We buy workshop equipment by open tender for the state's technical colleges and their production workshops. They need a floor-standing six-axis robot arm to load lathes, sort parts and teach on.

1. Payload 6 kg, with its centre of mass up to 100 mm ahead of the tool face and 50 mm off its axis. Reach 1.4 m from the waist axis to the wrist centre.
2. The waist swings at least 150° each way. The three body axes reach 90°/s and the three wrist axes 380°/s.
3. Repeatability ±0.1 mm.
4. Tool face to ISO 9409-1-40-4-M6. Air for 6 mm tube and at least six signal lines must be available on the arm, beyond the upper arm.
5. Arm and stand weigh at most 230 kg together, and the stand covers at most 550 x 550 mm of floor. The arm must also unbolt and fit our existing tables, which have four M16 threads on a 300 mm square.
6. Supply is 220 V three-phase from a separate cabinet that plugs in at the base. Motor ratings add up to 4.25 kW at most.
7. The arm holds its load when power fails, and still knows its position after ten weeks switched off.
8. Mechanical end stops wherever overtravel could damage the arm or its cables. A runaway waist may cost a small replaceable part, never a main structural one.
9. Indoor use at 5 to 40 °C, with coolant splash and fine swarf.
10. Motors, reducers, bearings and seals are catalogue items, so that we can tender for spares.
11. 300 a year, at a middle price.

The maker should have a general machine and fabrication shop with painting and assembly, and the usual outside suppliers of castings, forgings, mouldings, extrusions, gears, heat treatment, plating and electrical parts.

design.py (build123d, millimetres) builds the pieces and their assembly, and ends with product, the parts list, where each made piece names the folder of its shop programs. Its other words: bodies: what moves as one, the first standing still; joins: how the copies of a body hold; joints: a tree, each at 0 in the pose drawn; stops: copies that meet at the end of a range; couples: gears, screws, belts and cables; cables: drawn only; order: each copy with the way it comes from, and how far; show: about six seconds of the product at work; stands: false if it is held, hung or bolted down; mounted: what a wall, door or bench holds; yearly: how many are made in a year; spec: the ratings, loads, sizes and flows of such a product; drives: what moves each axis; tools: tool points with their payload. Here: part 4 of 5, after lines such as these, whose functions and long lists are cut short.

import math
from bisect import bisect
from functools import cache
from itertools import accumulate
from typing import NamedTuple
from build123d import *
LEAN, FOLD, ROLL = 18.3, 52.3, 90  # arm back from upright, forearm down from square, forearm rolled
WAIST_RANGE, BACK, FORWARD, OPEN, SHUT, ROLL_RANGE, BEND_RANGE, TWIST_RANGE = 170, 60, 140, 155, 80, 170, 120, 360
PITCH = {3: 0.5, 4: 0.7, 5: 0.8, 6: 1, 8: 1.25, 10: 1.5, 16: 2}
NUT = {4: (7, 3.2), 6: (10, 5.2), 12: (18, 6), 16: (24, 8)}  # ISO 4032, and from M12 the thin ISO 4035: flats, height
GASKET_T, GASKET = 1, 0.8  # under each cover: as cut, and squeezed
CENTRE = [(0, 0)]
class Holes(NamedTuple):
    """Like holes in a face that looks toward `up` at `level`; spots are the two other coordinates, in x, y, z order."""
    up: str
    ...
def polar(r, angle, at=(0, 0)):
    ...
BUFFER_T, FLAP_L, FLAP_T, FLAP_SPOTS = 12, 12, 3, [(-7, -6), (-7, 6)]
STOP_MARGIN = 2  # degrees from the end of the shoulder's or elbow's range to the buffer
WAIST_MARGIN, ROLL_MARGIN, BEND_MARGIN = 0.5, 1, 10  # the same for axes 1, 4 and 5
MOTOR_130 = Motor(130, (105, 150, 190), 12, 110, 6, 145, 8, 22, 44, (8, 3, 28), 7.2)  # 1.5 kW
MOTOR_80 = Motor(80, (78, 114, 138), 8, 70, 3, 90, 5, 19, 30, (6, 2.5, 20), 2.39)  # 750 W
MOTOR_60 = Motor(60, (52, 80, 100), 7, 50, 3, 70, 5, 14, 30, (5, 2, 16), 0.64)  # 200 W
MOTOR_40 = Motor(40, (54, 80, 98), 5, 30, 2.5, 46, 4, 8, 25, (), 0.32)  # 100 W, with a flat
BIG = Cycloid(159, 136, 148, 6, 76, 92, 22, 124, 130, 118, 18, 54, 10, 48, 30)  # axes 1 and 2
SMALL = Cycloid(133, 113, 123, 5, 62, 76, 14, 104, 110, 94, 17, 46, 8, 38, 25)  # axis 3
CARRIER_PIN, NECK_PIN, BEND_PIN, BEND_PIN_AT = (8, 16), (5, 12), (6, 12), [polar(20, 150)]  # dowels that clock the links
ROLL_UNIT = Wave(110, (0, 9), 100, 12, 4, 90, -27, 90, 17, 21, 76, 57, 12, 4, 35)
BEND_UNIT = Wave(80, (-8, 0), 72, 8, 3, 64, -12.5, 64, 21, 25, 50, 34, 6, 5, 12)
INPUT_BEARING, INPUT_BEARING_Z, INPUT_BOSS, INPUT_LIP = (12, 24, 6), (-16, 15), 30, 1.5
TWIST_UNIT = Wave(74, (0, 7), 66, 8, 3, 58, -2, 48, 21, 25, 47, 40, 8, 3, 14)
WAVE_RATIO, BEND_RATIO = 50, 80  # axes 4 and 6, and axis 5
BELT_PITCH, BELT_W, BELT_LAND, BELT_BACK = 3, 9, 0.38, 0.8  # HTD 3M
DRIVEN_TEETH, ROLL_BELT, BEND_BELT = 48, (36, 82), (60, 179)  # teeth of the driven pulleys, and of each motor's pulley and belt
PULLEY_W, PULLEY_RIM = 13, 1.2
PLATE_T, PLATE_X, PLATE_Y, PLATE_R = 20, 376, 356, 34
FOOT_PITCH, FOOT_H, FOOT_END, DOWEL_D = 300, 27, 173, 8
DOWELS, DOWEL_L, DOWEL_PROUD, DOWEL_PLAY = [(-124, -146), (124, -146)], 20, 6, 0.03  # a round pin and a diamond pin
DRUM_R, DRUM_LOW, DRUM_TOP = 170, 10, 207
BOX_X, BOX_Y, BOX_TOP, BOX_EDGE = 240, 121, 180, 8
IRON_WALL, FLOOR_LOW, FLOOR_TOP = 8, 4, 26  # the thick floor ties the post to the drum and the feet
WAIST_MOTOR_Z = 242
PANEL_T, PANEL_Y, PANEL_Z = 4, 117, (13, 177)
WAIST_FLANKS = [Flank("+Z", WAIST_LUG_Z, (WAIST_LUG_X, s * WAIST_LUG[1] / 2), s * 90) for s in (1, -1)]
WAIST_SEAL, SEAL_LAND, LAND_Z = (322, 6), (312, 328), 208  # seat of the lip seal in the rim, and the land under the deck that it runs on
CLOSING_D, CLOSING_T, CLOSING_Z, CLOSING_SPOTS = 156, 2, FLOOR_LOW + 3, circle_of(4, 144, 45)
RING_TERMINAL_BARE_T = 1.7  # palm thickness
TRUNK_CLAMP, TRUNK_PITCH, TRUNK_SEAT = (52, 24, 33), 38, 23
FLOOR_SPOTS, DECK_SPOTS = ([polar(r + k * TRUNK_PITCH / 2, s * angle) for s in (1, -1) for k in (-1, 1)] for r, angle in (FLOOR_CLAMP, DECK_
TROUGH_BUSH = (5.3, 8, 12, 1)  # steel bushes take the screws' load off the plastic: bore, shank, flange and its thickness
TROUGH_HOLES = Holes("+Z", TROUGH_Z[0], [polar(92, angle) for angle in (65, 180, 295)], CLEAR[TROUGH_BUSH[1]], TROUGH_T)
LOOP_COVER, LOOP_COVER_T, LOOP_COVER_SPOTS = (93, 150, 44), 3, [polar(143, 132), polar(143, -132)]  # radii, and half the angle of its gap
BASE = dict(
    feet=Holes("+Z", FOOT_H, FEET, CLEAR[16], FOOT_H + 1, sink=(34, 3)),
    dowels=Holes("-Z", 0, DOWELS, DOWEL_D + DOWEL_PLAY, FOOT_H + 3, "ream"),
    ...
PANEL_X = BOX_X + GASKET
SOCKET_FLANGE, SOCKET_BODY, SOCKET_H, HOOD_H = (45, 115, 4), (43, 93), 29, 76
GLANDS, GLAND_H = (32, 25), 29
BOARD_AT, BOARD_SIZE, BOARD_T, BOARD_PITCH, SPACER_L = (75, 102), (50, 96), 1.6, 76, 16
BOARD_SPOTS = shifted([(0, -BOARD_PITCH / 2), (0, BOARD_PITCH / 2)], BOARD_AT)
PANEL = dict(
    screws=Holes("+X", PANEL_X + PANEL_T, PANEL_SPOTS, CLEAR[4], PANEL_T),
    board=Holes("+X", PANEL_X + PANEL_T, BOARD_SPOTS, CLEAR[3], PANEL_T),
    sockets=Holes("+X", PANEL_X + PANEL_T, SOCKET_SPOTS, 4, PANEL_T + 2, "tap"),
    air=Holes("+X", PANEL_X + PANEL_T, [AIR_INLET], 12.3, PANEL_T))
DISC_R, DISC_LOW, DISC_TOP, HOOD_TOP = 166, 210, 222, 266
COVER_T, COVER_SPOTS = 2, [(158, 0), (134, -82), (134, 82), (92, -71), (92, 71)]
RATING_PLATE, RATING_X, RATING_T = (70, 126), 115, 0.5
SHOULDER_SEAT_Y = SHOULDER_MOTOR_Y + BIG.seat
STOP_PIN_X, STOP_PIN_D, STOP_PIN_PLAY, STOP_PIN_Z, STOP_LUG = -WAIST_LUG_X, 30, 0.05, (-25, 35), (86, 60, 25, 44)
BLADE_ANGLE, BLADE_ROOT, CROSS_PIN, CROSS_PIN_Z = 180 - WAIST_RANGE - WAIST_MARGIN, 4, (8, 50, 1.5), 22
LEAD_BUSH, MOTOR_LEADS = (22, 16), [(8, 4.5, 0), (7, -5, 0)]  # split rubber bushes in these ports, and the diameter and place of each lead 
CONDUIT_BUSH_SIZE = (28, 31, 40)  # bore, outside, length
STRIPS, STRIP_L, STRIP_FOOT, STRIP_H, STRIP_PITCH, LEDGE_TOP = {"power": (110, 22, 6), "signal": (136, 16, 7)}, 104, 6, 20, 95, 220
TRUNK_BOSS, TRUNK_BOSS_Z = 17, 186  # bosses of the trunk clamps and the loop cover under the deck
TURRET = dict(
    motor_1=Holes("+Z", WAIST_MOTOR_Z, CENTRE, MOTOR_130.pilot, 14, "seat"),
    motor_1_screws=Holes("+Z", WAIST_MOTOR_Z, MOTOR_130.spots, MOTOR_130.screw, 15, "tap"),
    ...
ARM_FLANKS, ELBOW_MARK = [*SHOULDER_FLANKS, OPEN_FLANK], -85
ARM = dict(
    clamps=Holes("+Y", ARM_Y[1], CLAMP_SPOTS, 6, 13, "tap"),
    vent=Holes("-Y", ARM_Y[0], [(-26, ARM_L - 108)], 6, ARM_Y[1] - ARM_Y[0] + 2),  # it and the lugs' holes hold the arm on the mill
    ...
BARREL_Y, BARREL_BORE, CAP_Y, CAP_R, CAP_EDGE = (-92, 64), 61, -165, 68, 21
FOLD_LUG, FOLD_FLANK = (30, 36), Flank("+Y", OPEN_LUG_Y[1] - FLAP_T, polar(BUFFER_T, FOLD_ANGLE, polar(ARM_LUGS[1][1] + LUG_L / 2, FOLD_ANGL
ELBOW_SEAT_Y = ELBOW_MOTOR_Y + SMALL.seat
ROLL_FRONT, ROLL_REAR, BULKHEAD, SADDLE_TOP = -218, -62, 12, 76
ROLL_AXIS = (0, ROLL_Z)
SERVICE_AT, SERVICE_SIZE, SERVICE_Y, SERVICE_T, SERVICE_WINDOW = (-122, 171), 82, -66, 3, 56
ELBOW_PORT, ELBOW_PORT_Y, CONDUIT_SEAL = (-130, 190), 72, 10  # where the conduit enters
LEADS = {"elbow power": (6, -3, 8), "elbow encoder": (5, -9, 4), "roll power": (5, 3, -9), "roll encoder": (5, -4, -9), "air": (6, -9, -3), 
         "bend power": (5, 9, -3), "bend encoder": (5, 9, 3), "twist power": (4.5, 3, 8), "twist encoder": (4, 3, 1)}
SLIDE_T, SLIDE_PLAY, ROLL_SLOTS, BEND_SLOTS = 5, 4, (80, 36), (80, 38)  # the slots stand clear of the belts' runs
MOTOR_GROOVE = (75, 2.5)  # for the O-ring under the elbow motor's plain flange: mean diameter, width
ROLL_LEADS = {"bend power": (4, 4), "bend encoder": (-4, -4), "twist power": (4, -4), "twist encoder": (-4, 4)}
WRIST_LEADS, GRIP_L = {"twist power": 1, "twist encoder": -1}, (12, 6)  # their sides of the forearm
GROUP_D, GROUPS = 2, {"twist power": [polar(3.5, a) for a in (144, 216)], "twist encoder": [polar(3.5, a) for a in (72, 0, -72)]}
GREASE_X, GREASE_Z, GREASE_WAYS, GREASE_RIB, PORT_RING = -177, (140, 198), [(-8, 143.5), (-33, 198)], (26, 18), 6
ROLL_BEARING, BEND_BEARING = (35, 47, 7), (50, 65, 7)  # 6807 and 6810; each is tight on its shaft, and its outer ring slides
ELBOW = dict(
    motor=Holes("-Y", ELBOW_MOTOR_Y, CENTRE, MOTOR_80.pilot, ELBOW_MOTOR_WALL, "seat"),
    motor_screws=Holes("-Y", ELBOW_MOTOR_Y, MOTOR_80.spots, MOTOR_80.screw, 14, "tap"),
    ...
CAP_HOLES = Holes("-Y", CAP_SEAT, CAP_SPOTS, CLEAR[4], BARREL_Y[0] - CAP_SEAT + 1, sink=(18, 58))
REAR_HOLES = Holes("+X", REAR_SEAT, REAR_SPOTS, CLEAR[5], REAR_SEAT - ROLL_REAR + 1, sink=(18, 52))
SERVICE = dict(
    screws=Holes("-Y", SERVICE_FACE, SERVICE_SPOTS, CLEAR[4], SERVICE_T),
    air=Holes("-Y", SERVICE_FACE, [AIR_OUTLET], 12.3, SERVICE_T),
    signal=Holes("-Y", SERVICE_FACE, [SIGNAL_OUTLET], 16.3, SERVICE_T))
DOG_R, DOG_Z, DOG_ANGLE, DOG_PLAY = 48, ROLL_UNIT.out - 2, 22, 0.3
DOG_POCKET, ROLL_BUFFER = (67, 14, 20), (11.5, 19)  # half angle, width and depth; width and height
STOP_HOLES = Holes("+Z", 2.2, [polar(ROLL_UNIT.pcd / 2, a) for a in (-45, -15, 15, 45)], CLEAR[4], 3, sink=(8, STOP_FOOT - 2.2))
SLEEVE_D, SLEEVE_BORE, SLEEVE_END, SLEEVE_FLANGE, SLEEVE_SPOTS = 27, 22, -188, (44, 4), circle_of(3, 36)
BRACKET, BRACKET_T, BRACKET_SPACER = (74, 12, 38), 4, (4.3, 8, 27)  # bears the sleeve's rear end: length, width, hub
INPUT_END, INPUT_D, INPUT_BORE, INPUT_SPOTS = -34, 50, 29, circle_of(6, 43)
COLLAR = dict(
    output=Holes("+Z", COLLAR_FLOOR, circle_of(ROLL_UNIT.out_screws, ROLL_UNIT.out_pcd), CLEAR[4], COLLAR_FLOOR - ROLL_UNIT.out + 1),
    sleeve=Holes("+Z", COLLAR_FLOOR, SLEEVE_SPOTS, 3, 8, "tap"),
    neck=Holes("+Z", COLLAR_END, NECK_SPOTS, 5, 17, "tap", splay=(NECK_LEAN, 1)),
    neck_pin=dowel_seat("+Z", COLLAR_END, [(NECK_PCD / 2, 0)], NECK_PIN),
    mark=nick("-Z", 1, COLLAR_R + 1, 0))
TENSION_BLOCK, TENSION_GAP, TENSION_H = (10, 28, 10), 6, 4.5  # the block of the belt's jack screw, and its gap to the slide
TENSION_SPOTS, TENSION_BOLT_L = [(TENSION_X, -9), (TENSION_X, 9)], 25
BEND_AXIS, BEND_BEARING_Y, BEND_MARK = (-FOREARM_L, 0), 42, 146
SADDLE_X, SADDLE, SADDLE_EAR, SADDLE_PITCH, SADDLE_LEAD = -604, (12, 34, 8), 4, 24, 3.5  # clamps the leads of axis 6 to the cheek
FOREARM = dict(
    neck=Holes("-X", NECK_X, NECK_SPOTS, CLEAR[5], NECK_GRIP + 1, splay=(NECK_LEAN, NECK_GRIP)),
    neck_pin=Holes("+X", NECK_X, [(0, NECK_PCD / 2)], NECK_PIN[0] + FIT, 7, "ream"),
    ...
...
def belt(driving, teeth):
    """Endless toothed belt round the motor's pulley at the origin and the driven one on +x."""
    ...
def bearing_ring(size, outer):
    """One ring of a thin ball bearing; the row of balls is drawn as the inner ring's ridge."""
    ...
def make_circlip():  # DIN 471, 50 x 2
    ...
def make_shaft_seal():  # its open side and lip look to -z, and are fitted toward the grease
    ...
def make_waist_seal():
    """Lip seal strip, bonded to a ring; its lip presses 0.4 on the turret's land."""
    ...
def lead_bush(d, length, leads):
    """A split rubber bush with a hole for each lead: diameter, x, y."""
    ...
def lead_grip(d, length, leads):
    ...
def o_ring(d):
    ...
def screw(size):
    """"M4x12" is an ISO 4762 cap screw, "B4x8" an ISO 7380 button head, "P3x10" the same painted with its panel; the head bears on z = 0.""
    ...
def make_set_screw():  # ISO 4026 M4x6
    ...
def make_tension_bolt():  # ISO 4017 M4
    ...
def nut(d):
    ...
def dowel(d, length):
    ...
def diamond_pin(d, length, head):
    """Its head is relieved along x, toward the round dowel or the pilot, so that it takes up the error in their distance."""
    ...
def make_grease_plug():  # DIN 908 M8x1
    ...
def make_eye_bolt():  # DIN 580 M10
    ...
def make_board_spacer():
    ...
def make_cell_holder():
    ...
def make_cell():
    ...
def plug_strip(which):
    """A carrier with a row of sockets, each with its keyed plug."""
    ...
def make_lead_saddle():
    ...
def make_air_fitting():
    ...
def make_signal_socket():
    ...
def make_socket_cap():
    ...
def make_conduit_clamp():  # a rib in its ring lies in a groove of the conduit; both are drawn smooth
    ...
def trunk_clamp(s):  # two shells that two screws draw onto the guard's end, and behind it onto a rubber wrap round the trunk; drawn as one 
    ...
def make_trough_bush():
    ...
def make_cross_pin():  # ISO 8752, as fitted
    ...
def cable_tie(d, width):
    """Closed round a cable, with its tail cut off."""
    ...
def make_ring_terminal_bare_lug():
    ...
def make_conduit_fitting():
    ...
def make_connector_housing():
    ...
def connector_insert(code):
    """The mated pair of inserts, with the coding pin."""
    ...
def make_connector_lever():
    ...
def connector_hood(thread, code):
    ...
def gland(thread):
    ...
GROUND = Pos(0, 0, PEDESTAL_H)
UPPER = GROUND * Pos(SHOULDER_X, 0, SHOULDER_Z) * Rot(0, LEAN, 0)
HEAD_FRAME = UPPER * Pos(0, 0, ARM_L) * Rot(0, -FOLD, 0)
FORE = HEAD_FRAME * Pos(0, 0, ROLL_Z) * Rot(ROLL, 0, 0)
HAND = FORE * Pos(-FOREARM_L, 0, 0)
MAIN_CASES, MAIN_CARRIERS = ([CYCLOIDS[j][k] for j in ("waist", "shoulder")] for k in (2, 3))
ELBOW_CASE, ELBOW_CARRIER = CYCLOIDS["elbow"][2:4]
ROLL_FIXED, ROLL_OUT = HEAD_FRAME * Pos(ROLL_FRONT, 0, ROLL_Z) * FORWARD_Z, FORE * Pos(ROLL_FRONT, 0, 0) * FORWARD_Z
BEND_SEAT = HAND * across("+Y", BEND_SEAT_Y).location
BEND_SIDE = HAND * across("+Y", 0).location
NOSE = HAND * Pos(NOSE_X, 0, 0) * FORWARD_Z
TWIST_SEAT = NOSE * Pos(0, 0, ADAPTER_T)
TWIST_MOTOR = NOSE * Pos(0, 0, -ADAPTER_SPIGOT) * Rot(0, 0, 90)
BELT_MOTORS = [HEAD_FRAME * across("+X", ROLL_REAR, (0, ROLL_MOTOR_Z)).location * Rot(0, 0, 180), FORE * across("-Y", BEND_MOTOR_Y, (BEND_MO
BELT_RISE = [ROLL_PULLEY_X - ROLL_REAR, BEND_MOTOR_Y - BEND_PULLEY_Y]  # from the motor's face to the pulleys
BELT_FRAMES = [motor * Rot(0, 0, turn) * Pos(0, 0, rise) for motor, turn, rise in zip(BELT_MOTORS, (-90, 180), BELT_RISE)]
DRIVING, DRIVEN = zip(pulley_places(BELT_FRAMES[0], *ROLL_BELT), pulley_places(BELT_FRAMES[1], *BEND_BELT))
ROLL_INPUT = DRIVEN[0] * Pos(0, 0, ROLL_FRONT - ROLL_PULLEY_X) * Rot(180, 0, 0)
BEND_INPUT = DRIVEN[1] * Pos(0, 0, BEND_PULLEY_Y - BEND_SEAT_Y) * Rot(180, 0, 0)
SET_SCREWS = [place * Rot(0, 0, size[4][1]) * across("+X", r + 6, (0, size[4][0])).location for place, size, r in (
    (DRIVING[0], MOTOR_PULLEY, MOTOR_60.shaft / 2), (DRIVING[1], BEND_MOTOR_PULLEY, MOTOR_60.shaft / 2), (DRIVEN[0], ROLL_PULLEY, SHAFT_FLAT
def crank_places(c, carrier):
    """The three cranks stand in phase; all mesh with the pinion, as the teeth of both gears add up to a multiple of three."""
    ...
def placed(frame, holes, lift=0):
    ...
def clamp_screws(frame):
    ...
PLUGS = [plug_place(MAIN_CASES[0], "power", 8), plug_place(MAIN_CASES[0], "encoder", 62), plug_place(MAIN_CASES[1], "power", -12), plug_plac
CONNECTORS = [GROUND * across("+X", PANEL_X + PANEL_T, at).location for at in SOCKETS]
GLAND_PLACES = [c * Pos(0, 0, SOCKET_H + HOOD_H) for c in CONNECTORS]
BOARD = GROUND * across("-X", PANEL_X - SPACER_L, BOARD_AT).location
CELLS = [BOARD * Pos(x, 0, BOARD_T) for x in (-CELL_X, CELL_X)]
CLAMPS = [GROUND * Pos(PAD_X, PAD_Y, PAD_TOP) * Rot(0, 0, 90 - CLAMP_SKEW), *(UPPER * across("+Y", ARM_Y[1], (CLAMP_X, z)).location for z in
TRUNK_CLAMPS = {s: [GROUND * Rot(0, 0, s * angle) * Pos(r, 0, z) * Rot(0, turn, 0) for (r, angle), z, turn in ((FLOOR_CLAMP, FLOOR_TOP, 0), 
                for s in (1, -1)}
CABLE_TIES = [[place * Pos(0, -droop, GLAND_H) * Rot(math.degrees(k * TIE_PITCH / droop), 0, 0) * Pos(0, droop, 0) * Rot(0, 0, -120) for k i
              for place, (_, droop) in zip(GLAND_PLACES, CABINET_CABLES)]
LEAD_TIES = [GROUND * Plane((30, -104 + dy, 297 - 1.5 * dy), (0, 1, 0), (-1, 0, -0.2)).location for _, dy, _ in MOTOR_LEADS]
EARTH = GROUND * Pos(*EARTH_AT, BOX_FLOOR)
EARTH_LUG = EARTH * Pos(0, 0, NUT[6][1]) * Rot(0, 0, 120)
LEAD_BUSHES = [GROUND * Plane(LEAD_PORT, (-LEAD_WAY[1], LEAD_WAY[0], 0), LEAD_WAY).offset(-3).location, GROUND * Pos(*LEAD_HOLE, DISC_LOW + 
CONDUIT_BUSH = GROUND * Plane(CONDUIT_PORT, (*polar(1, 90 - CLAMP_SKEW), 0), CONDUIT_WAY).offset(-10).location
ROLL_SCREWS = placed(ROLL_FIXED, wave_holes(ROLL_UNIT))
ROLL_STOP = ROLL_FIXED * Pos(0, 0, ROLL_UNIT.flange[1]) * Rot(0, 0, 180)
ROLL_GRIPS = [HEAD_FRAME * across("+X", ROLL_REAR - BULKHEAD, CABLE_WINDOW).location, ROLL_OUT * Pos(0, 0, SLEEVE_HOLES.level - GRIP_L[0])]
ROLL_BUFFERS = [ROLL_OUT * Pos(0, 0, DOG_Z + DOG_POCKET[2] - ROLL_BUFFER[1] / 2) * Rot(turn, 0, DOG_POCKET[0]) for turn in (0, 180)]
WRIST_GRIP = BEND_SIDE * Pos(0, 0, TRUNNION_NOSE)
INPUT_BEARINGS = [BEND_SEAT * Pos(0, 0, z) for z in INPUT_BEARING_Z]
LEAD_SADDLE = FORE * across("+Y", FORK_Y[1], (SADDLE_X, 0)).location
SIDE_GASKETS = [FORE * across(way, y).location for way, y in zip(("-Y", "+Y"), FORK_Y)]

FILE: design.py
BASE_DOWELS = [GROUND * Pos(*at, DOWEL_PROUD - DOWEL_L) for at in DOWELS]
CARRIER_DOWELS = [frame * across(seat.up, seat.level, seat.spots[0]).offset(-seat.depth).location
                  for frame, seat in ((GROUND, BASE["carrier_pin"]), (UPPER, ARM["pin_2"]), (UPPER, ARM["pin_3"]))]
# Axes 1 to 4 each have a filler and a drain; the two wrist units are greased for life
GREASE_PORTS = [*placed(GROUND, BASE["drain"]), *placed(GROUND, TURRET["shoulder_fill"]), *placed(UPPER, ARM["drains"]), *placed(HEAD_FRAME, ELBOW["fill"]), *placed(HEAD_FRAME, ELBOW["plugs"]),
                *placed(GROUND, TURRET["waist_fill"])]
AIR_FITTINGS = [*placed(GROUND, PANEL["air"]), *placed(HEAD_FRAME, SERVICE["air"])]
SIGNAL = placed(HEAD_FRAME, SERVICE["signal"])[0]
CONDUIT_END = HEAD_FRAME * across("+Y", ELBOW_PORT_Y, ELBOW_PORT).location
WAIST_BUFFERS = [GROUND * on_flank(flank) for flank in WAIST_FLANKS]
STOP_BUFFERS = [*(UPPER * on_flank(flank) for flank in ARM_FLANKS), HEAD_FRAME * on_flank(FOLD_FLANK)]
TENSIONER = placed(FORE, TENSION["bolt"])[0] * Rot(0, 0, 30)
BEND_BUFFERS = [FORE * Rot(turn, 0, 0) * fork_root() for turn in (0, 180)]


def motor_screws(frame, m):
    return placed(frame, Holes("-Z", -m.flange, m.spots, 0, 0))


def flap_screws(*buffers):
    return [place * Pos(*at, FLAP_T) for place in buffers for at in FLAP_SPOTS]


def case_screws(frame, c):
    return placed(frame, Holes("+Z", c.seat + c.flange, c.spots, 0, 0))


# every set of screws: size, body, places. Cap screws are class 12.9, button heads 10.9; all but those of covers and the earth stud go in with thread locker
SCREWS = {
    "feet": ("M16x50", "base", placed(GROUND, BASE["feet"], 3)),
    "closing plate": ("M4x8", "base", placed(GROUND, BASE["closing"], CLOSING_T)),
    "panel": ("B4x12", "base", placed(GROUND, PANEL["screws"])),
    "connectors": ("M4x8", "base", placed(GROUND, PANEL["sockets"], SOCKET_FLANGE[2])),
    "spacers": ("P3x10", "base", placed(GROUND, PANEL["board"])),
    "board": ("B3x10", "base", [BOARD * Pos(0, y, BOARD_T) for y in (-BOARD_PITCH / 2, BOARD_PITCH / 2)]),
    "earth stud": ("M6x25", "base", placed(GROUND, BASE["earth"])),
    "trough": ("B5x10", "base", placed(GROUND, TROUGH_HOLES, TROUGH_BUSH[3])),
    "floor clamps": ("M6x35", "base", [GROUND * Pos(*at, FLOOR_TOP + TRUNK_SEAT) for at in FLOOR_SPOTS]),
    "deck clamps": ("M6x35", "turret", placed(GROUND, TURRET["trunk_clamps"], LOOP_COVER_T + TRUNK_SEAT)),
    "loop cover": ("B6x12", "turret", placed(GROUND, TURRET["loop_cover"], LOOP_COVER_T)),
    "waist buffers": ("B3x10", "base", flap_screws(*WAIST_BUFFERS)),
    "waist carrier": ("M10x50", "base", placed(GROUND, BASE["carrier"])),
    "waist case": ("M6x35", "turret", case_screws(MAIN_CASES[0], BIG)),
    "waist motor": ("M8x25", "turret", motor_screws(MAIN_CASES[0], MOTOR_130)),
    "waist gear": ("M5x40", "waist rotor", [MAIN_CARRIERS[0] * Pos(0, 0, BIG.start)]),
    "turret cover": ("B4x10", "turret", placed(GROUND, TURRET["cover"], GASKET + COVER_T)),
    "plug strips": ("M4x16", "turret", placed(GROUND, TURRET["strips"], STRIP_FOOT)),
    "turret clamp": ("M6x16", "turret", clamp_screws(CLAMPS[0])),
    "shoulder case": ("M6x35", "turret", case_screws(MAIN_CASES[1], BIG)),
    "shoulder motor": ("M8x25", "turret", motor_screws(MAIN_CASES[1], MOTOR_130)),
    "shoulder gear": ("M5x40", "shoulder rotor", [MAIN_CARRIERS[1] * Pos(0, 0, BIG.start)]),
    "shoulder carrier": ("M10x30", "upper arm", placed(UPPER, ARM["carrier_2"])),
    "arm buffers": ("B3x10", "upper arm", flap_screws(*STOP_BUFFERS[:3])),
    "fold buffer": ("B3x10", "elbow", flap_screws(STOP_BUFFERS[3])),
    "arm clamps": ("M6x16", "upper arm", clamp_screws(CLAMPS[1]) + clamp_screws(CLAMPS[2])),
    "elbow carrier": ("M8x25", "upper arm", placed(UPPER, ARM["carrier_3"])),
    "elbow case": ("M5x25", "elbow", case_screws(ELBOW_CASE, SMALL)),
    "elbow motor": ("M5x20", "elbow", motor_screws(ELBOW_CASE, MOTOR_80)),
    "elbow gear": ("M5x40", "elbow rotor", [ELBOW_CARRIER * Pos(0, 0, SMALL.start)]),
    "cap": ("M4x25", "elbow", placed(HEAD_FRAME, CAP_HOLES, GASKET)),
    "rear cover": ("M5x25", "elbow", placed(HEAD_FRAME, REAR_HOLES, GASKET)),
    "service plate": ("B4x10", "elbow", placed(HEAD_FRAME, SERVICE["screws"])),
    "roll unit": ("B4x20", "elbow", [*ROLL_SCREWS[:4], *placed(ROLL_STOP, STOP_HOLES), *ROLL_SCREWS[8:]]),
    "sleeve bracket": ("M4x40", "elbow", placed(HEAD_FRAME, ELBOW["bracket"], BRACKET_SPACER[2] + BRACKET_T)),
    "roll motor": ("M5x12", "elbow", motor_screws(BELT_MOTORS[0], MOTOR_60)),
    "roll slide": ("M4x12", "elbow", placed(HEAD_FRAME, ELBOW["slide"], SLIDE_T)),
    "roll shaft": ("M3x10", "roll input", placed(ROLL_INPUT, SHAFT_HOLES)),
    "collar": ("M4x18", "forearm", placed(ROLL_OUT, COLLAR["output"])),
    "sleeve": ("M3x10", "forearm", placed(ROLL_OUT, SLEEVE_HOLES)),
    "neck": ("M5x25", "forearm", placed(FORE, FOREARM["neck"])),
    "bend unit": ("M3x10", "forearm", placed(BEND_SEAT, wave_holes(BEND_UNIT))),
    "bend motor": ("M5x12", "forearm", motor_screws(BELT_MOTORS[1], MOTOR_60)),
    "bend slide": ("M4x12", "forearm", placed(FORE, FOREARM["slide"], SLIDE_T)),
    "tension block": ("M4x18", "forearm", placed(FORE, TENSION["screws"])),
    "belt cover": ("M4x16", "forearm", placed(FORE, BELT_LID_HOLES, GASKET)),
    "cable cover": ("B4x10", "forearm", placed(FORE, CABLE_LID_HOLES, GASKET)),
    "saddle": ("M4x10", "forearm", placed(FORE, FOREARM["saddle"], SADDLE_EAR)),
    "bend output": ("B5x10", "wrist", placed(HAND, WRIST["output"])),
    "trunnion": ("M3x20", "wrist", placed(BEND_SIDE, TRUNNION_HOLES)),
    "twist motor": ("M4x12", "wrist", motor_screws(TWIST_MOTOR, MOTOR_40)),
    "twist unit": ("M3x25", "wrist", placed(TWIST_SEAT, wave_holes(TWIST_UNIT))),
    "tool flange": ("M3x12", "flange", placed(TWIST_SEAT, TOOL["screws"]))}


def screw_name(size):
    return {"M": "Screw M", "B": "Button screw M", "P": "Painted button screw M"}[size[0]] + size[1:]


def all_screws(size):
    return [place * screw(size) for s, _, places in SCREWS.values() if s == size for place in places]


def screws_of(key):
    """Names of the copies in one set of screws."""
    size, _, places = SCREWS[key]
    before = sum(len(SCREWS[k][2]) for k in list(SCREWS)[:list(SCREWS).index(key)] if SCREWS[k][0] == size)
    return [f"{screw_name(size)}-{before + k + 1}" for k in range(len(places))]


def each(places, piece):
    return [place * piece for place in places]


# O-rings by mean diameter: motor face, reducer case, reducer output
SEAL_SIZES = {c: (face, c.body - O_GROOVE[1], OUTPUT_SEAL) for c, face in ((BIG, MOTOR_130.pilot + 7), (SMALL, MOTOR_GROOVE[0]))}


def seals(c, k, frames):
    z = (O_GROOVE[1] / 2 * (1 if c is SMALL else -1), c.seat - 8, c.out - O_GROOVE[1] / 2)[k]
    return each([f * Pos(0, 0, z) for f in frames], o_ring(SEAL_SIZES[c][k]))


if __name__ == "__main__":
    ROLL_BEARING_AT = ROLL_FIXED * Pos(0, 0, SHAFT_SHOULDER - ROLL_BEARING[2])
    BEND_BEARING_AT = BEND_SIDE * Pos(0, 0, BEND_BEARING_Y)
    assembly = Compound(children=[
        Pos(0, 0, 0) * make_floor_plate(),  # Floor plate-1
        Pos(0, 0, PLATE_T) * make_pedestal_tube(),  # Pedestal tube-1
        GROUND * make_mounting_plate(),  # Mounting plate-1
        BASE_DOWELS[0] * dowel(DOWEL_D, DOWEL_L),  # Base dowel-1
        BASE_DOWELS[1] * diamond_pin(DOWEL_D, DOWEL_L, DOWEL_PROUD),  # Diamond pin-1
        GROUND * make_base(),  # Base-1
        *each(placed(GROUND, BASE["feet"]), tube_of(17, 30, 0, 3)),  # Foot washer
        GROUND * Pos(0, 0, CLOSING_Z - CLOSING_T) * make_closing_plate(),  # Closing plate-1
        *each(WAIST_BUFFERS, make_waist_buffer()),  # Waist buffer
        GROUND * Pos(0, 0, DRUM_TOP - WAIST_SEAL[1]) * make_waist_seal(),  # Waist seal-1
        *each(CARRIER_DOWELS, diamond_pin(*CARRIER_PIN, CARRIER_PIN[1] / 2)),  # Carrier dowel
        GROUND * across("+X", BOX_X).location * make_panel_gasket(),  # Panel gasket-1
        GROUND * make_connector_panel(),  # Connector panel-1
        *each(CONNECTORS, make_connector_housing()),  # Connector housing
        CONNECTORS[0] * connector_insert(1),  # Power insert-1
        CONNECTORS[1] * connector_insert(-1),  # Encoder insert-1
        *each([c * Rot(0, 0, turn) for c in CONNECTORS for turn in (0, 180)], make_connector_lever()),  # Connector lever
        CONNECTORS[0] * connector_hood(GLANDS[0], 1),  # Power hood-1
        CONNECTORS[1] * connector_hood(GLANDS[1], -1),  # Encoder hood-1
        GLAND_PLACES[0] * gland(GLANDS[0]),  # Power gland-1
        GLAND_PLACES[1] * gland(GLANDS[1]),  # Encoder gland-1
        *each(CABLE_TIES[0], cable_tie(CABINET_CABLES[0][0], TIE_W[0])),  # Power cable tie
        *each(CABLE_TIES[1], cable_tie(CABINET_CABLES[1][0], TIE_W[0])),  # Encoder cable tie
        LEAD_TIES[0] * cable_tie(MOTOR_LEADS[0][0], TIE_W[1]),  # Power lead tie-1
        LEAD_TIES[1] * cable_tie(MOTOR_LEADS[1][0], TIE_W[1]),  # Encoder lead tie-1
        *each([GROUND * across("-X", PANEL_X, at).location for at in BOARD_SPOTS], make_board_spacer()),  # Board spacer
        BOARD * make_battery_board(),  # Battery board-1
        *each(CELLS, make_cell_holder()),  # Cell holder
        *each(CELLS, make_cell()),  # Lithium cell
        *each(AIR_FITTINGS, make_air_fitting()),  # Air fitting
        *each([f * Pos(0, 0, -t - NUT[12][1]) for f, t in zip(AIR_FITTINGS, (PANEL_T, SERVICE_T))], nut(12)),  # Air fitting nut
        *each([EARTH, EARTH_LUG * Pos(0, 0, RING_TERMINAL_BARE_T)], nut(6)),  # Earth nut
        EARTH_LUG * make_ring_terminal_bare_lug(),  # Ring terminal-1
        *each(TRUNK_CLAMPS[1], trunk_clamp(1)),  # Power trunk clamp
        *each(TRUNK_CLAMPS[-1], trunk_clamp(-1)),  # Encoder trunk clamp
        GROUND * make_loop_trough(),  # Loop trough-1
        *each(placed(GROUND, TROUGH_HOLES), make_trough_bush()),  # Trough bush
        GROUND * Pos(0, 0, TRUNK_BOSS_Z - LOOP_COVER_T) * make_loop_cover(),  # Loop cover-1
        *each(GREASE_PORTS, tube_of(PLUG_RING[0] + 0.2, PLUG_RING[1] - 0.1, 0, PLUG_RING[2])),  # Sealing ring
        *each(GREASE_PORTS, Pos(0, 0, PLUG_RING[2]) * make_grease_plug()),  # Grease plug
        GROUND * make_turret(),  # Turret-1
        GROUND * Pos(STOP_PIN_X, 0, DISC_LOW) * make_waist_stop_pin(),  # Waist stop pin-1
        GROUND * across("+Y", 0, TURRET["cross_pin"].spots[0]).location * make_cross_pin(),  # Cross pin-1
        GROUND * Pos(STRIPS["power"][0], 0, LEDGE_TOP) * plug_strip("power"),  # Power plug strip-1
        GROUND * Pos(STRIPS["signal"][0], 0, LEDGE_TOP) * plug_strip("signal"),  # Signal plug strip-1
        GROUND * Pos(0, 0, HOOD_TOP) * make_hood_gasket(),  # Hood gasket-1
        GROUND * Pos(0, 0, HOOD_TOP + GASKET) * make_turret_cover(),  # Turret cover-1
        GROUND * Pos(RATING_X, 0, HOOD_TOP + GASKET + COVER_T) * make_rating_plate(),  # Rating plate-1
        *each(placed(GROUND, TURRET["eyes"]), make_eye_bolt()),  # Eye bolt
        *each(CLAMPS, make_conduit_clamp()),  # Conduit clamp
        *each(LEAD_BUSHES, lead_bush(*LEAD_BUSH, MOTOR_LEADS)),  # Lead bush
        CONDUIT_BUSH * tube_of(*CONDUIT_BUSH_SIZE[:2], 0, CONDUIT_BUSH_SIZE[2]),  # Conduit bush-1
        *each(MAIN_CASES, motor_stator(MOTOR_130)),  # Main motor stator
        *each(MAIN_CASES, motor_brake(MOTOR_130)),  # Main motor brake
        *each(MAIN_CASES, motor_encoder(MOTOR_130)),  # Main motor encoder
        *each(MAIN_CARRIERS, motor_rotor(MOTOR_130)),  # Main motor rotor
        *each(PLUGS[0::2], motor_plug("power")),  # Motor power plug
        *each(PLUGS[1::2], motor_plug("encoder")),  # Motor encoder plug
        *each(MAIN_CARRIERS, make_main_input_gear()),  # Main input gear
        *each(MAIN_CASES, cycloid_case(BIG)),  # Main reducer case
        *each(MAIN_CARRIERS, cycloid_carrier(BIG)),  # Main reducer carrier
        *each([p for f in MAIN_CARRIERS for p in crank_places(BIG, f)], cycloid_crank(BIG)),  # Main reducer crank
        *seals(BIG, 0, MAIN_CASES),  # Main motor seal
        *seals(BIG, 1, MAIN_CASES),  # Main case seal
        *seals(BIG, 2, MAIN_CARRIERS),  # Main output seal
        UPPER * make_upper_arm(),  # Upper arm-1
        *each(STOP_BUFFERS, make_stop_buffer()),  # Stop buffer
        HEAD_FRAME * make_elbow_housing(),  # Elbow housing-1
        HEAD_FRAME * across("-Y", BARREL_Y[0]).location * make_cap_gasket(),  # Cap gasket-1
        HEAD_FRAME * Pos(0, -GASKET, 0) * make_elbow_cap(),  # Elbow cap-1
        HEAD_FRAME * across("+X", ROLL_REAR).location * make_rear_gasket(),  # Rear gasket-1
        HEAD_FRAME * Pos(GASKET, 0, 0) * make_rear_cover(),  # Rear cover-1
        HEAD_FRAME * across("-Y", SERVICE_Y).location * make_service_gasket(),  # Service gasket-1
        HEAD_FRAME * make_service_plate(),  # Service plate-1
        SIGNAL * make_signal_socket(),  # Signal socket-1
        SIGNAL * make_socket_cap(),  # Socket cap-1
        SIGNAL * Pos(0, 0, -SERVICE_T - NUT[16][1]) * nut(16),  # Socket nut-1
        CONDUIT_END * make_conduit_fitting(),  # Conduit fitting-1
        ELBOW_CASE * motor_stator(MOTOR_80),  # Elbow motor stator-1
        ELBOW_CASE * motor_brake(MOTOR_80),  # Elbow motor brake-1
        ELBOW_CASE * motor_encoder(MOTOR_80),  # Elbow motor encoder-1
        ELBOW_CARRIER * motor_rotor(MOTOR_80),  # Elbow motor rotor-1
        ELBOW_CARRIER * make_elbow_input_gear(),  # Elbow input gear-1
        ELBOW_CASE * cycloid_case(SMALL),  # Elbow reducer case-1
        ELBOW_CARRIER * cycloid_carrier(SMALL),  # Elbow reducer carrier-1
        *each(crank_places(SMALL, ELBOW_CARRIER), cycloid_crank(SMALL)),  # Elbow reducer crank
        *seals(SMALL, 0, [ELBOW_CASE]),  # Elbow motor seal
        *seals(SMALL, 1, [ELBOW_CASE]),  # Elbow case seal
        *seals(SMALL, 2, [ELBOW_CARRIER]),  # Elbow output seal
        *each(BELT_MOTORS, motor_stator(MOTOR_60)),  # Belt motor stator
        *each(BELT_MOTORS, motor_brake(MOTOR_60)),  # Belt motor brake
        *each(BELT_MOTORS, motor_encoder(MOTOR_60)),  # Belt motor encoder

        *each([p * Pos(0, 0, -rise) for p, rise in zip(DRIVING, BELT_RISE)], motor_rotor(MOTOR_60)),  # Belt motor rotor
        DRIVING[0] * pulley(*MOTOR_PULLEY),  # Motor pulley-1
        DRIVING[1] * pulley(*BEND_MOTOR_PULLEY),  # Bend motor pulley-1
        *each(SET_SCREWS, make_set_screw()),  # Set screw
        BELT_MOTORS[0] * make_roll_slide(),  # Roll slide-1
        BELT_FRAMES[0] * Pos(0, 0, PULLEY_W / 2) * belt(*ROLL_BELT),  # Roll belt-1
        DRIVEN[0] * pulley(*ROLL_PULLEY),  # Roll pulley-1
        ROLL_INPUT * make_roll_shaft(),  # Roll shaft-1
        ROLL_BEARING_AT * bearing_ring(ROLL_BEARING, True),  # Roll bearing outer ring-1
        ROLL_BEARING_AT * bearing_ring(ROLL_BEARING, False),  # Roll bearing inner ring-1
        ROLL_FIXED * wave_housing(ROLL_UNIT),  # Roll reducer housing-1
        ROLL_OUT * wave_output(ROLL_UNIT),  # Roll reducer output-1
        ROLL_INPUT * wave_generator(ROLL_UNIT),  # Roll wave generator-1
        *each(placed(HEAD_FRAME, ELBOW["ways"], O_GROOVE[1] / 2), o_ring(PORT_RING)),  # Grease port seal
        placed(HEAD_FRAME, ELBOW["guard"], -ELBOW["guard"].depth)[0] * make_shaft_guard(),  # Shaft guard-1
        ROLL_STOP * make_roll_stop(),  # Roll stop-1
        ROLL_OUT * make_roll_collar(),  # Roll collar-1
        placed(ROLL_OUT, COLLAR["neck_pin"], -NECK_PIN[1] / 2)[0] * dowel(*NECK_PIN),  # Neck dowel-1
        ROLL_OUT * Pos(0, 0, DOG_Z + DOG_POCKET[2]) * Rot(180, 0, 0) * make_roll_dog(),  # Roll dog-1
        *each(ROLL_BUFFERS, make_roll_buffer()),  # Roll buffer
        ROLL_OUT * make_cable_sleeve(),  # Cable sleeve-1
        *each(placed(HEAD_FRAME, ELBOW["bracket"]), tube_of(*BRACKET_SPACER[:2], 0, BRACKET_SPACER[2])),  # Bracket spacer
        HEAD_FRAME * across("+X", ROLL_REAR + BRACKET_SPACER[2], ROLL_AXIS).location * make_sleeve_bracket(),  # Sleeve bracket-1
        *each(ROLL_GRIPS, lead_grip(SLEEVE_BORE, GRIP_L[0], [(LEADS[lead][0], *at) for lead, at in ROLL_LEADS.items()])),  # Roll lead grip
        FORE * make_forearm(),  # Forearm-1
        *each(SIDE_GASKETS, make_side_gasket()),  # Side gasket
        FORE * Pos(0, -GASKET, 0) * make_belt_cover(),  # Belt cover-1
        FORE * Pos(0, GASKET, 0) * make_cable_cover(),  # Cable cover-1
        LEAD_SADDLE * make_lead_saddle(),  # Lead saddle-1
        *each(BEND_BUFFERS, make_bend_buffer()),  # Bend buffer
        BELT_MOTORS[1] * make_bend_slide(),  # Bend slide-1
        FORE * make_tension_block(),  # Tension block-1
        TENSIONER * Pos(0, 0, TENSION_BOLT_L - TENSION_GAP - TENSION_BLOCK[0]) * make_tension_bolt(),  # Tension bolt-1
        TENSIONER * nut(4),  # Lock nut-1
        BELT_FRAMES[1] * Pos(0, 0, PULLEY_W / 2) * belt(*BEND_BELT),  # Bend belt-1
        DRIVEN[1] * pulley(*BEND_PULLEY),  # Bend pulley-1
        BEND_SEAT * wave_housing(BEND_UNIT),  # Bend reducer housing-1
        BEND_SEAT * wave_output(BEND_UNIT),  # Bend reducer output-1
        BEND_INPUT * wave_generator(BEND_UNIT),  # Bend wave generator-1
        *each(INPUT_BEARINGS, bearing_ring(INPUT_BEARING, True)),  # Bend input outer ring
        *each(INPUT_BEARINGS, bearing_ring(INPUT_BEARING, False)),  # Bend input inner ring
        BEND_BEARING_AT * bearing_ring(BEND_BEARING, True),  # Bend bearing outer ring-1
        BEND_BEARING_AT * bearing_ring(BEND_BEARING, False),  # Bend bearing inner ring-1
        HAND * make_wrist_body(),  # Wrist body-1
        placed(HAND, WRIST["output_pin"], -BEND_PIN[1] / 2)[0] * dowel(*BEND_PIN),  # Bend dowel-1
        WRIST_GRIP * lead_grip(TRUNNION_BORE, GRIP_L[1], [(GROUP_D, *at) for spots in GROUPS.values() for at in spots]),  # Wrist lead grip-1
        BEND_SIDE * make_trunnion(),  # Trunnion-1
        BEND_SIDE * Pos(0, 0, CLIP_Y) * make_circlip(),  # Circlip-1
        NOSE * Rot(0, 0, 90) * make_twist_adapter(),  # Twist adapter-1
        NOSE * across("-Z", SEAL[2]).location * make_shaft_seal(),  # Shaft seal-1
        TWIST_MOTOR * motor_stator(MOTOR_40),  # Twist motor stator-1
        TWIST_MOTOR * motor_brake(MOTOR_40),  # Twist motor brake-1
        TWIST_MOTOR * motor_encoder(MOTOR_40),  # Twist motor encoder-1
        TWIST_MOTOR * motor_rotor(MOTOR_40),  # Twist motor rotor-1
        TWIST_SEAT * wave_housing(TWIST_UNIT),  # Twist reducer housing-1
        TWIST_SEAT * wave_output(TWIST_UNIT),  # Twist reducer output-1
        TWIST_SEAT * Rot(0, 0, 90) * wave_generator(TWIST_UNIT),  # Twist wave generator-1
        TWIST_SEAT * make_tool_flange(),  # Tool flange-1
        *all_screws("M3x10"),  # Screw M3x10
        *all_screws("M3x12"),  # Screw M3x12
        *all_screws("M3x20"),  # Screw M3x20
        *all_screws("M3x25"),  # Screw M3x25
        *all_screws("M4x8"),  # Screw M4x8
        *all_screws("M4x10"),  # Screw M4x10
        *all_screws("M4x12"),  # Screw M4x12
        *all_screws("M4x16"),  # Screw M4x16
        *all_screws("M4x18"),  # Screw M4x18
        *all_screws("M4x25"),  # Screw M4x25
        *all_screws("M4x40"),  # Screw M4x40
        *all_screws("M5x12"),  # Screw M5x12
        *all_screws("M5x20"),  # Screw M5x20
        *all_screws("M5x25"),  # Screw M5x25
        *all_screws("M5x40"),  # Screw M5x40
        *all_screws("M6x16"),  # Screw M6x16
        *all_screws("M6x25"),  # Screw M6x25
        *all_screws("M6x35"),  # Screw M6x35
        *all_screws("M8x25"),  # Screw M8x25
        *all_screws("M10x30"),  # Screw M10x30
        *all_screws("M10x50"),  # Screw M10x50
        *all_screws("M16x50"),  # Screw M16x50
        *all_screws("P3x10"),  # Painted button screw M3x10
        *all_screws("B3x10"),  # Button screw M3x10
        *all_screws("B4x10"),  # Button screw M4x10
        *all_screws("B4x12"),  # Button screw M4x12
        *all_screws("B4x20"),  # Button screw M4x20
        *all_screws("B5x10"),  # Button screw M5x10
        *all_screws("B6x12"),  # Button screw M6x12
    ])


# ================================================================ product
def spot(frame, p=(0, 0, 0)):
    return [round(v, 3) for v in (frame * Pos(*p)).position]


def way(frame, d=(0, 0, 1)):
    return [round(v, 6) for v in ((frame * Pos(*d)).position - frame.position).normalized()]


def names(piece, *numbers):
    return [f"{piece}-{n}" for n in numbers]


def one(*pieces):
    return [f"{piece}-1" for piece in pieces]


def tapped(holes):
    """Female threads of a bought piece."""
    return [dict(male=False, d=holes.d, pitch=holes.pitch, **{"from": spot(p), "to": spot(p, (0, 0, -holes.depth))}) for p in holes.places()]


def thread(d, pitch, a, b, male=True):
    return [{"male": male, "d": d, "pitch": pitch, "from": list(a), "to": list(b)}]


def made(name, material, finish):
    return {name: {"folder": name.lower().replace(" ", "_"), "material": material, "finish": finish}}


def bought(name, sold_as, material, finish, grams, **more):
    return {name: {"bought": sold_as, "material": material, "finish": finish, "grams": grams, **more}}


def motor_pieces(prefix, m, rating, grams):
    sold_as = f"AC servo motor {m.size} mm, 220 V {rating}, {m.torque} N m, with 24 V brake and 17-bit absolute encoder" + ", shaft seal" * (m.size >= 80) + " and O-ring flange" * (m is MOTOR_130)
    sockets = {k: {"threads": thread(SOCKET_THREAD[k], 1.4, (x + 12, 0, z), (x, 0, z))} if m is MOTOR_130 else {} for k, (x, z) in SOCKET_AT.items()}
    end = {"threads": tapped(Holes("+Z", m.shaft_l, CENTRE, GEAR_SCREW, 14))} if m.size >= 80 else {}
    return {**bought(f"{prefix} motor stator", sold_as, "aluminium", "black paint", round(0.54 * grams), **sockets["power"]),
            **bought(f"{prefix} motor rotor", sold_as, "steel", "bright steel", round(0.22 * grams), **end),
            **bought(f"{prefix} motor brake", sold_as, "steel", "black paint", round(0.19 * grams)),
            **bought(f"{prefix} motor encoder", sold_as, "aluminium", "black paint", round(0.05 * grams), **sockets["encoder"])}


def cycloid_pieces(prefix, c, rating, grams):
    sold_as = f"cycloidal reducer with angular contact main bearings and output seal, {rating}"
    rings = {f"{prefix} {what} seal": {"bought": f"ORING {d - O_CORD:g}x{O_CORD}"} for what, d in zip(("motor", "case", "output"), SEAL_SIZES[c])}
    return {**bought(f"{prefix} reducer case", sold_as, "alloy steel", "blackened steel", round(0.34 * grams)),
            **bought(f"{prefix} reducer carrier", sold_as, "alloy steel", "grey steel", round(0.54 * grams), threads=tapped(Holes("+Z", c.out, c.bolts, c.bolt, 20))),
            **bought(f"{prefix} reducer crank", sold_as, "alloy steel", "bright steel", round(0.04 * grams)), **rings}


def wave_pieces(prefix, w, rating, grams, shares=(0.6, 0.27, 0.13)):
    sold_as = f"closed, greased strain wave reducer with crossed roller bearing, {rating}"
    holes = {"threads": tapped(Holes("-Z", INPUT_END, INPUT_SPOTS, 3, 6))} if w is ROLL_UNIT else {}
    rings = {k: v for ring in ("outer", "inner") if w is BEND_UNIT for k, v in bought(f"{prefix} input {ring} ring", sold_as, "bearing steel", "bright steel", 5).items()}
    return {**rings, **bought(f"{prefix} reducer housing", sold_as, "alloy steel", "blackened steel", round(shares[0] * grams)),
            **bought(f"{prefix} reducer output", sold_as, "bearing steel", "bright steel", round(shares[1] * grams), threads=tapped(wave_threads(w))),
            **bought(f"{prefix} wave generator", sold_as, "alloy steel", "bright steel", round(shares[2] * grams), **holes)}


def pulley_piece(name, size, grams):
    teeth, bore, hub, _, (z, turn), *recess = size
    outer = hub[0] / 2 if hub else pitch_radius(teeth) - 2
    return bought(name, f"timing pulley HTD 3M, {teeth} teeth, 9 mm belt, bore {bore}, {'two flanges' if teeth != DRIVEN_TEETH else 'one flange'}" + ", recessed" * len(recess), "aluminium", "aluminium", grams,
                  threads=thread(4, PITCH[4], (*polar(outer, turn), z), (*polar(bore / 2, turn), z), False))


RED, IRON, ALU, RUBBER = "#c8302a paint", "ductile iron", "aluminium A356", ("rubber NBR", "black rubber")
HAN = "coded pair of heavy-duty connectors size 16B, with two levers: power 32 pins and earth, 500 V 16 A; encoder 40 sockets and earth, 250 V 10 A"
SCREW_FINISH = {"P3x10": RED, "B4x10": RED, "B4x12": RED, "B3x10": "zinc steel"}
PIECES = {
    **made("Floor plate", "mild steel S235", "black paint"), **made("Pedestal tube", "mild steel S235", "black paint"), **made("Mounting plate", "mild steel S235", "black paint"),
    **made("Base", IRON, RED), **made("Turret", IRON, RED), **made("Upper arm", IRON, RED),
    **made("Elbow housing", ALU, RED), **made("Elbow cap", ALU, RED), **made("Rear cover", ALU, RED), **made("Forearm", ALU, RED),
    **made("Belt cover", ALU, RED), **made("Cable cover", ALU, RED), **made("Wrist body", ALU, RED),
    **made("Closing plate", "steel DC01", RED), **made("Connector panel", "mild steel S235", RED), **made("Turret cover", "steel DC01", RED), **made("Service plate", "steel DC01", RED),
    **made("Roll slide", "mild steel S235", "zinc steel"), **made("Bend slide", "mild steel S235", "zinc steel"),
    **made("Sleeve bracket", "mild steel S235", "zinc steel"), **made("Roll stop", "steel C45", "blackened steel"), **made("Shaft guard", "aluminium 6063-T6", "aluminium"),
    **made("Waist buffer", *RUBBER), **made("Stop buffer", *RUBBER), **made("Panel gasket", *RUBBER), **made("Hood gasket", *RUBBER),
    **made("Cap gasket", *RUBBER), **made("Rear gasket", *RUBBER), **made("Service gasket", *RUBBER), **made("Side gasket", *RUBBER),
    **made("Tension block", "steel C45", "blackened steel"),
    **made("Main input gear", "case-hardening steel 16MnCr5", "bright steel"), **made("Elbow input gear", "case-hardening steel 16MnCr5", "bright steel"),
    **made("Roll collar", "aluminium 6061-T6", RED), **made("Twist adapter", "aluminium 6061-T6", RED), **made("Roll shaft", "aluminium 7075-T6", "aluminium"),
    **made("Cable sleeve", "acetal (POM)", "white plastic"), **made("Trunnion", "steel C45", "blackened steel"), **made("Tool flange", "steel C45", "zinc steel"),
    **made("Battery board", "FR4", "green plastic"),
    **made("Waist stop pin", "structural steel S355", "blackened steel"), **made("Roll dog", "steel C45", "blackened steel"), **made("Roll buffer", *RUBBER), **made("Bend buffer", *RUBBER),
    **made("Loop trough", "HDPE", "black plastic"), **made("Loop cover", "mild steel S235", "zinc steel"),
    **motor_pieces("Main", MOTOR_130, "1.5 kW", 8200), **motor_pieces("Elbow", MOTOR_80, "750 W", 2900),
    **motor_pieces("Belt", MOTOR_60, "200 W", 1200), **motor_pieces("Twist", MOTOR_40, "100 W", 620),
    **cycloid_pieces("Main", BIG, "size 42, 121 to 1, 412 N m", 5800), **cycloid_pieces("Elbow", SMALL, "size 25, 109.2 to 1, 245 N m", 3800),
    **wave_pieces("Roll", ROLL_UNIT, "hollow unit 25 with two grease ports, 50 to 1, 39 N m", 1900),
    **wave_pieces("Bend", BEND_UNIT, f"high-torque cup unit 17 with its input shaft on two ball bearings, {BEND_RATIO} to 1, 29 N m", 750, (0.6, 0.2, 0.2)),
    **wave_pieces("Twist", TWIST_UNIT, "flat unit 17, 50 to 1, 11 N m", 520),
    **pulley_piece("Motor pulley", MOTOR_PULLEY, 32), **pulley_piece("Roll pulley", ROLL_PULLEY, 48),
    **pulley_piece("Bend motor pulley", BEND_MOTOR_PULLEY, 88), **pulley_piece("Bend pulley", BEND_PULLEY, 40),
    **bought("Roll belt", f"timing belt HTD 3M, 9 wide, endless, {ROLL_BELT[1] * BELT_PITCH} long", "rubber", "black rubber", 5, flexible=True),
    **bought("Bend belt", f"timing belt HTD 3M, 9 wide, endless, {BEND_BELT[1] * BELT_PITCH} long", "rubber", "black rubber", 10, flexible=True),
    **bought("Roll bearing outer ring", "ball bearing 6807-2RS, 35x47x7", "bearing steel", "bright steel", 15),
    **bought("Roll bearing inner ring", "ball bearing 6807-2RS, 35x47x7", "bearing steel", "bright steel", 14),
    **bought("Bend bearing outer ring", "ball bearing 6810-2RS, 50x65x7", "bearing steel", "bright steel", 27),
    **bought("Bend bearing inner ring", "ball bearing 6810-2RS, 50x65x7", "bearing steel", "bright steel", 25),
    **bought("Circlip", "external circlip DIN471 50x2", "spring steel", "blackened steel", 10, flexible=True),
    **bought("Shaft seal", "shaft seal 8x22x7, FKM", "rubber FKM", "black rubber", 4),
    **{k: v for which, shell in (("power", "20-15, 7 contacts, 500 V 23 A"), ("encoder", "18-1, 10 contacts, 200 V 13 A")) for k, v in bought(
        f"Motor {which} plug", f"angled round plug MS3108 {shell}", "aluminium", "#2e322a paint", 130, threads=thread(SOCKET_THREAD[which], 1.4, (0, 0, 2), (0, 0, 13), False)).items()},
    **bought("Connector housing", HAN, "aluminium", "#8d9092 paint", 140), **bought("Power insert", HAN, "PC", "grey plastic", 160), **bought("Encoder insert", HAN, "PC", "grey plastic", 160),
    **bought("Connector lever", HAN, "steel", "zinc steel", 25),
    **{k: v for name, d in zip(("Power", "Encoder"), GLANDS) for k, v in {
        **bought(f"{name} hood", HAN, "aluminium", "#8d9092 paint", 230, threads=thread(d, 1.5, (0, 0, SOCKET_H + HOOD_H), (0, 0, SOCKET_H + HOOD_H - 9), False)),
        **bought(f"{name} gland", f"brass cable gland M{d}x1.5", "brass", "nickel", 3 * d, threads=thread(d, 1.5, (0, 0, 0), (0, 0, -8)))}.items()},
    **bought("Board spacer", f"hexagon standoff M3x{SPACER_L}, tapped through", "brass", "nickel", 2, threads=thread(3, 0.5, (0, 0, 0), (0, 0, SPACER_L), False)),
    **bought("Cell holder", "AA cell holder with solder pins", "PA6", "black plastic", 5),
    **bought("Lithium cell", "primary cell ER14505, 3.6 V 2.6 Ah", "steel", "purple plastic", 18),
    **bought("Power plug strip", "terminal strip with six keyed 6-way plugs, 5.7 mm pitch, 600 V 26 A", "PA6", "black plastic", 70),
    **bought("Signal plug strip", "screened terminal strip with seven keyed 8-way plugs, 3 mm pitch, 30 V 5 A", "PA6", "grey plastic", 45),
    **bought("Air fitting", "push-in bulkhead fitting M12x1 for 6 mm tube", "brass", "brass", 22, threads=thread(12, 1, (0, 0, 0), (0, 0, -12))),
    **bought("Signal socket", "round signal socket M16, 8 pins, 30 V 2 A, with cap", "brass", "nickel", 20, threads=thread(16, 1, (0, 0, 0), (0, 0, -12)) + thread(16, 1, (0, 0, 14), (0, 0, 4))),
    **bought("Socket cap", "round signal socket M16, 8 pins, 30 V 2 A, with cap", "PA6", "#d8d4d0 plastic", 5, threads=thread(16, 1, (0, 0, 4), (0, 0, 15), False)),
    **bought("Conduit clamp", "conduit clamp for 28 mm, two screws", "PA6", "black plastic", 28),
    **bought("Conduit fitting", "conduit fitting M32x1.5 for 28 mm, with a ten-hole cable seal", "PA6", "black plastic", 24, threads=thread(32, 1.5, (0, 0, 0), (0, 0, -12))),
    **bought("Power trunk clamp", "split cable clamp, two M6 screws, for a 27 mm spring guard, with rubber wrap", "PA6", "black plastic", 30),
    **bought("Encoder trunk clamp", "split cable clamp, two M6 screws, for a 20 mm spring guard, with rubber wrap", "PA6", "black plastic", 36),
    **{k: v for which in ("Power", "Encoder") for what, width, grams in zip(("cable", "lead"), TIE_W, (0.8, 0.1))
       for k, v in bought(f"{which} {what} tie", f"white nylon cable tie, {width} wide", "PA6", "white plastic", grams).items()},
    **bought("Lead bush", "split rubber grommet 22 x 16, for cables of 8 and 7 mm", *RUBBER, 6, flexible=True),
    **bought("Roll lead grip", "split rubber grommet 22 x 12, for four cables of 4 to 5 mm", *RUBBER, 5, flexible=True),
    **bought("Wrist lead grip", "split rubber grommet 28 x 6, for five cables of 2 mm", *RUBBER, 5, flexible=True),
    **bought("Lead saddle", "twin cable clamp for 4 to 5 mm, two M4 screws", "PA6", "black plastic", 3),
    **bought("Waist seal", "slewing ring lip seal strip 6 x 7.4, NBR, cut to length", *RUBBER, 34, flexible=True),
    "Grease port seal": {"bought": f"ORING {PORT_RING - O_CORD}x{O_CORD}"},
    **bought("Conduit bush", "rubber sleeve grommet 28 x 31 x 40", "rubber NBR", "black rubber", 8, flexible=True),
    **bought("Ring terminal", "bare ring terminal 6 mm2, M6", "copper, tinned", "tin", 2.1),
    **bought("Grease plug", "screw plug DIN908 M8x1, hexagon socket 4", "mild steel S235", RED, 5, threads=thread(8, 1, (0, 0, -1.5), (0, 0, -8))),
    **bought("Sealing ring", "flat sealing ring DIN 7603 8 x 12 x 1, copper, for M8", "copper", "copper", 0.5),
    **bought("Eye bolt", "eye bolt DIN580 M10", "steel", "blackened steel", 110, threads=thread(10, 1.5, (0, 0, 0), (0, 0, -17))),
    **bought("Rating plate", "self-adhesive aluminium rating plate 70 x 126", "aluminium", "aluminium", 12),
    **bought("Trough bush", "flanged compression limiter for M5, 8 x 3", "steel", "zinc steel", 1.4),
    **bought("Bracket spacer", "spacer sleeve 4.3 x 8 x 27", "steel", "zinc steel", 8),
    **{name: {"bought": f"ISO2338 {d}x{length}"} for name, (d, length) in (
        ("Base dowel", (DOWEL_D, DOWEL_L)), ("Neck dowel", NECK_PIN), ("Bend dowel", BEND_PIN))},
    **bought("Diamond pin", f"diamond locating pin {DOWEL_D} x {DOWEL_L}, with press shank", "steel", "bright steel", 7),
    **bought("Carrier dowel", "diamond locating pin {} x {}, with press shank".format(*CARRIER_PIN), "steel", "bright steel", 5),
    **bought("Cross pin", "slotted spring pin ISO 8752 {} x {}, heavy duty".format(*CROSS_PIN), "spring steel", "blackened steel", 11),
    "Foot washer": {"bought": "ISO7089 M16"}, "Set screw": {"bought": "ISO4026 M4x6"}, "Tension bolt": {"bought": f"ISO4017 M4x{TENSION_BOLT_L}"},
    "Lock nut": {"bought": "ISO4032 M4"}, "Earth nut": {"bought": "ISO4032 M6"}, "Air fitting nut": {"bought": "ISO4035 M12x1"}, "Socket nut": {"bought": "ISO4035 M16x1"},
    **{screw_name(size): {"bought": ("ISO4762 M" if size[0] == "M" else "ISO7380 M") + size[1:], "finish": SCREW_FINISH.get(size, "blackened steel")} for size, _, _ in SCREWS.values()}}


def motor_of(prefix, n=1):
    return [f"{prefix} motor {part}-{n}" for part in ("stator", "brake", "encoder")]


def plugs(*numbers):
    return names("Sealing ring", *numbers) + names("Grease plug", *numbers)


def cranks_of(joint):
    return names("Elbow reducer crank", 1, 2, 3) if joint == "elbow" else names("Main reducer crank", *((1, 2, 3) if joint == "waist" else (4, 5, 6)))


# prefix of each cycloidal joint's pieces, and the copy number that ends their names
KITS = {"waist": ("Main", 1), "shoulder": ("Main", 2), "elbow": ("Elbow", 1)}


def kit(joint, *parts):
    return [f"{KITS[joint][0]} {part}-{KITS[joint][1]}" for part in parts]


MOTOR_PLUGS = [f"Motor {which} plug-{n}" for n in (1, 2) for which in SOCKET_AT]
# A belt is listed with the link that carries it and a flexspline with its output; the discs of the cycloidal reducers aren't drawn
BODIES = {
    "base": one("Base"),
    "turret": [*one("Turret", "Waist stop pin", "Cross pin", "Power plug strip", "Signal plug strip", "Hood gasket", "Turret cover", "Rating plate", "Conduit clamp"), *names("Eye bolt", 1, 2), *MOTOR_PLUGS,
               *plugs(2, 8), "Power trunk clamp-2", "Encoder trunk clamp-2", *names("Lead bush", 1, 2), *one("Conduit bush", "Loop cover", "Power lead tie", "Encoder lead tie")],
    "upper arm": ["Upper arm-1", *names("Stop buffer", 1, 2, 3), *names("Carrier dowel", 2, 3), *names("Conduit clamp", 2, 3), *plugs(3, 4)],
    "elbow": [*one("Elbow housing", "Elbow cap", "Rear cover", "Service plate", "Cap gasket", "Rear gasket", "Service gasket", "Signal socket", "Socket cap", "Conduit fitting", "Roll slide",
                   "Roll belt", "Roll bearing outer ring", "Roll reducer housing", "Roll stop", "Shaft guard", "Sleeve bracket", "Roll lead grip"), *names("Bracket spacer", 1, 2),
              *names("Grease port seal", 1, 2), "Stop buffer-4", *motor_of("Belt"), "Air fitting-2", "Air fitting nut-2", "Socket nut-1", *plugs(5, 6, 7)],
    "roll rotor": one("Belt motor rotor", "Motor pulley", "Set screw"),
    "roll input": [*one("Roll pulley", "Roll shaft", "Roll bearing inner ring", "Roll wave generator"), "Set screw-3"],
    "forearm": [*one("Forearm", "Roll reducer output", "Roll collar", "Roll dog", "Cable sleeve", "Belt cover", "Cable cover", "Bend slide", "Tension block", "Tension bolt", "Lock nut",
                     "Bend belt", "Bend reducer housing", "Bend bearing outer ring", "Bend input outer ring", "Neck dowel", "Lead saddle"), *names("Roll buffer", 1, 2), *names("Bend buffer", 1, 2),
                *names("Side gasket", 1, 2), "Roll lead grip-2", *motor_of("Belt", 2)],
    "bend rotor": ["Belt motor rotor-2", "Bend motor pulley-1", "Set screw-2"],
    "bend input": [*one("Bend pulley", "Bend wave generator"), *names("Bend input inner ring", 1, 2), "Set screw-4"],
    "wrist": [*one("Wrist body", "Bend reducer output", "Trunnion", "Circlip", "Bend bearing inner ring", "Twist adapter", "Shaft seal", "Twist reducer housing", "Bend dowel",
                   "Wrist lead grip"), "Bend input outer ring-2", *motor_of("Twist")],
    "twist rotor": one("Twist motor rotor", "Twist wave generator"),
    "flange": one("Tool flange", "Twist reducer output")}


def hinge(name, on, moves, frame, axis=(0, 0, 1), span=None):
    return {"name": name, "type": "hinge", "on": on, "moves": moves, "at": spot(frame), "axis": way(frame, axis), **({"range": span} if span else {})}

JOINTS = [
    hinge("waist", "base", "turret", GROUND * Pos(0, 0, WAIST_MOTOR_Z - BIG.seat), span=[-WAIST_RANGE, WAIST_RANGE]),
    hinge("shoulder", "turret", "upper arm", UPPER * Pos(0, SHOULDER_SEAT_Y, 0), (0, 1, 0), [-FORWARD - LEAN, BACK - LEAN]),
    hinge("elbow", "upper arm", "elbow", HEAD_FRAME * Pos(0, ELBOW_SEAT_Y, 0), (0, 1, 0), [FOLD - SHUT, FOLD + OPEN]),
    hinge("roll", "elbow", "forearm", ROLL_OUT, (0, 0, -1), [-ROLL_RANGE - ROLL, ROLL_RANGE - ROLL]),
    hinge("bend", "forearm", "wrist", BEND_SIDE, span=[-BEND_RANGE, BEND_RANGE]),
    hinge("twist", "wrist", "flange", TWIST_SEAT, span=[-TWIST_RANGE, TWIST_RANGE]),
    hinge("roll input", "elbow", "roll input", DRIVEN[0]), hinge("roll rotor", "elbow", "roll rotor", DRIVING[0]),
    hinge("bend input", "forearm", "bend input", DRIVEN[1]), hinge("bend rotor", "forearm", "bend rotor", DRIVING[1]),
    hinge("twist rotor", "wrist", "twist rotor", TWIST_MOTOR)]
# each stop lies so many degrees beyond the end of its range
STOPS = [{"joint": joint["name"], "at": end + s * margin, "between": pair} for joint, (margin, *pairs) in zip(JOINTS, (
    (WAIST_MARGIN, *(["Waist stop pin-1", b] for b in names("Waist buffer", 1, 2))), (STOP_MARGIN, *(["Turret-1", b] for b in names("Stop buffer", 2, 1))),
    (STOP_MARGIN, ["Upper arm-1", "Stop buffer-4"], ["Elbow housing-1", "Stop buffer-3"]), (ROLL_MARGIN, *[one("Roll stop", "Roll dog")] * 2),
    (BEND_MARGIN, *(["Tool flange-1", b] for b in names("Bend buffer", 2, 1))))) for end, s, pair in zip(joint["range"], (-1, 1), pairs)]
COUPLES = [
    {"follows": "roll input", "drive": "roll", "ratio": -WAVE_RATIO, "between": one("Roll wave generator", "Roll reducer output"), "unit": True},
    {"follows": "roll rotor", "drive": "roll input", "between": ["Motor pulley-1", "Roll pulley-1"], "belt": "Roll belt-1"},
    {"follows": "bend input", "drive": "bend", "ratio": BEND_RATIO, "between": one("Bend wave generator", "Bend reducer output"), "unit": True},
    {"follows": "bend rotor", "drive": "bend input", "between": ["Bend motor pulley-1", "Bend pulley-1"], "belt": "Bend belt-1"},
    {"follows": "twist rotor", "drive": "twist", "ratio": -WAVE_RATIO, "between": one("Twist wave generator", "Twist reducer output"), "unit": True}]
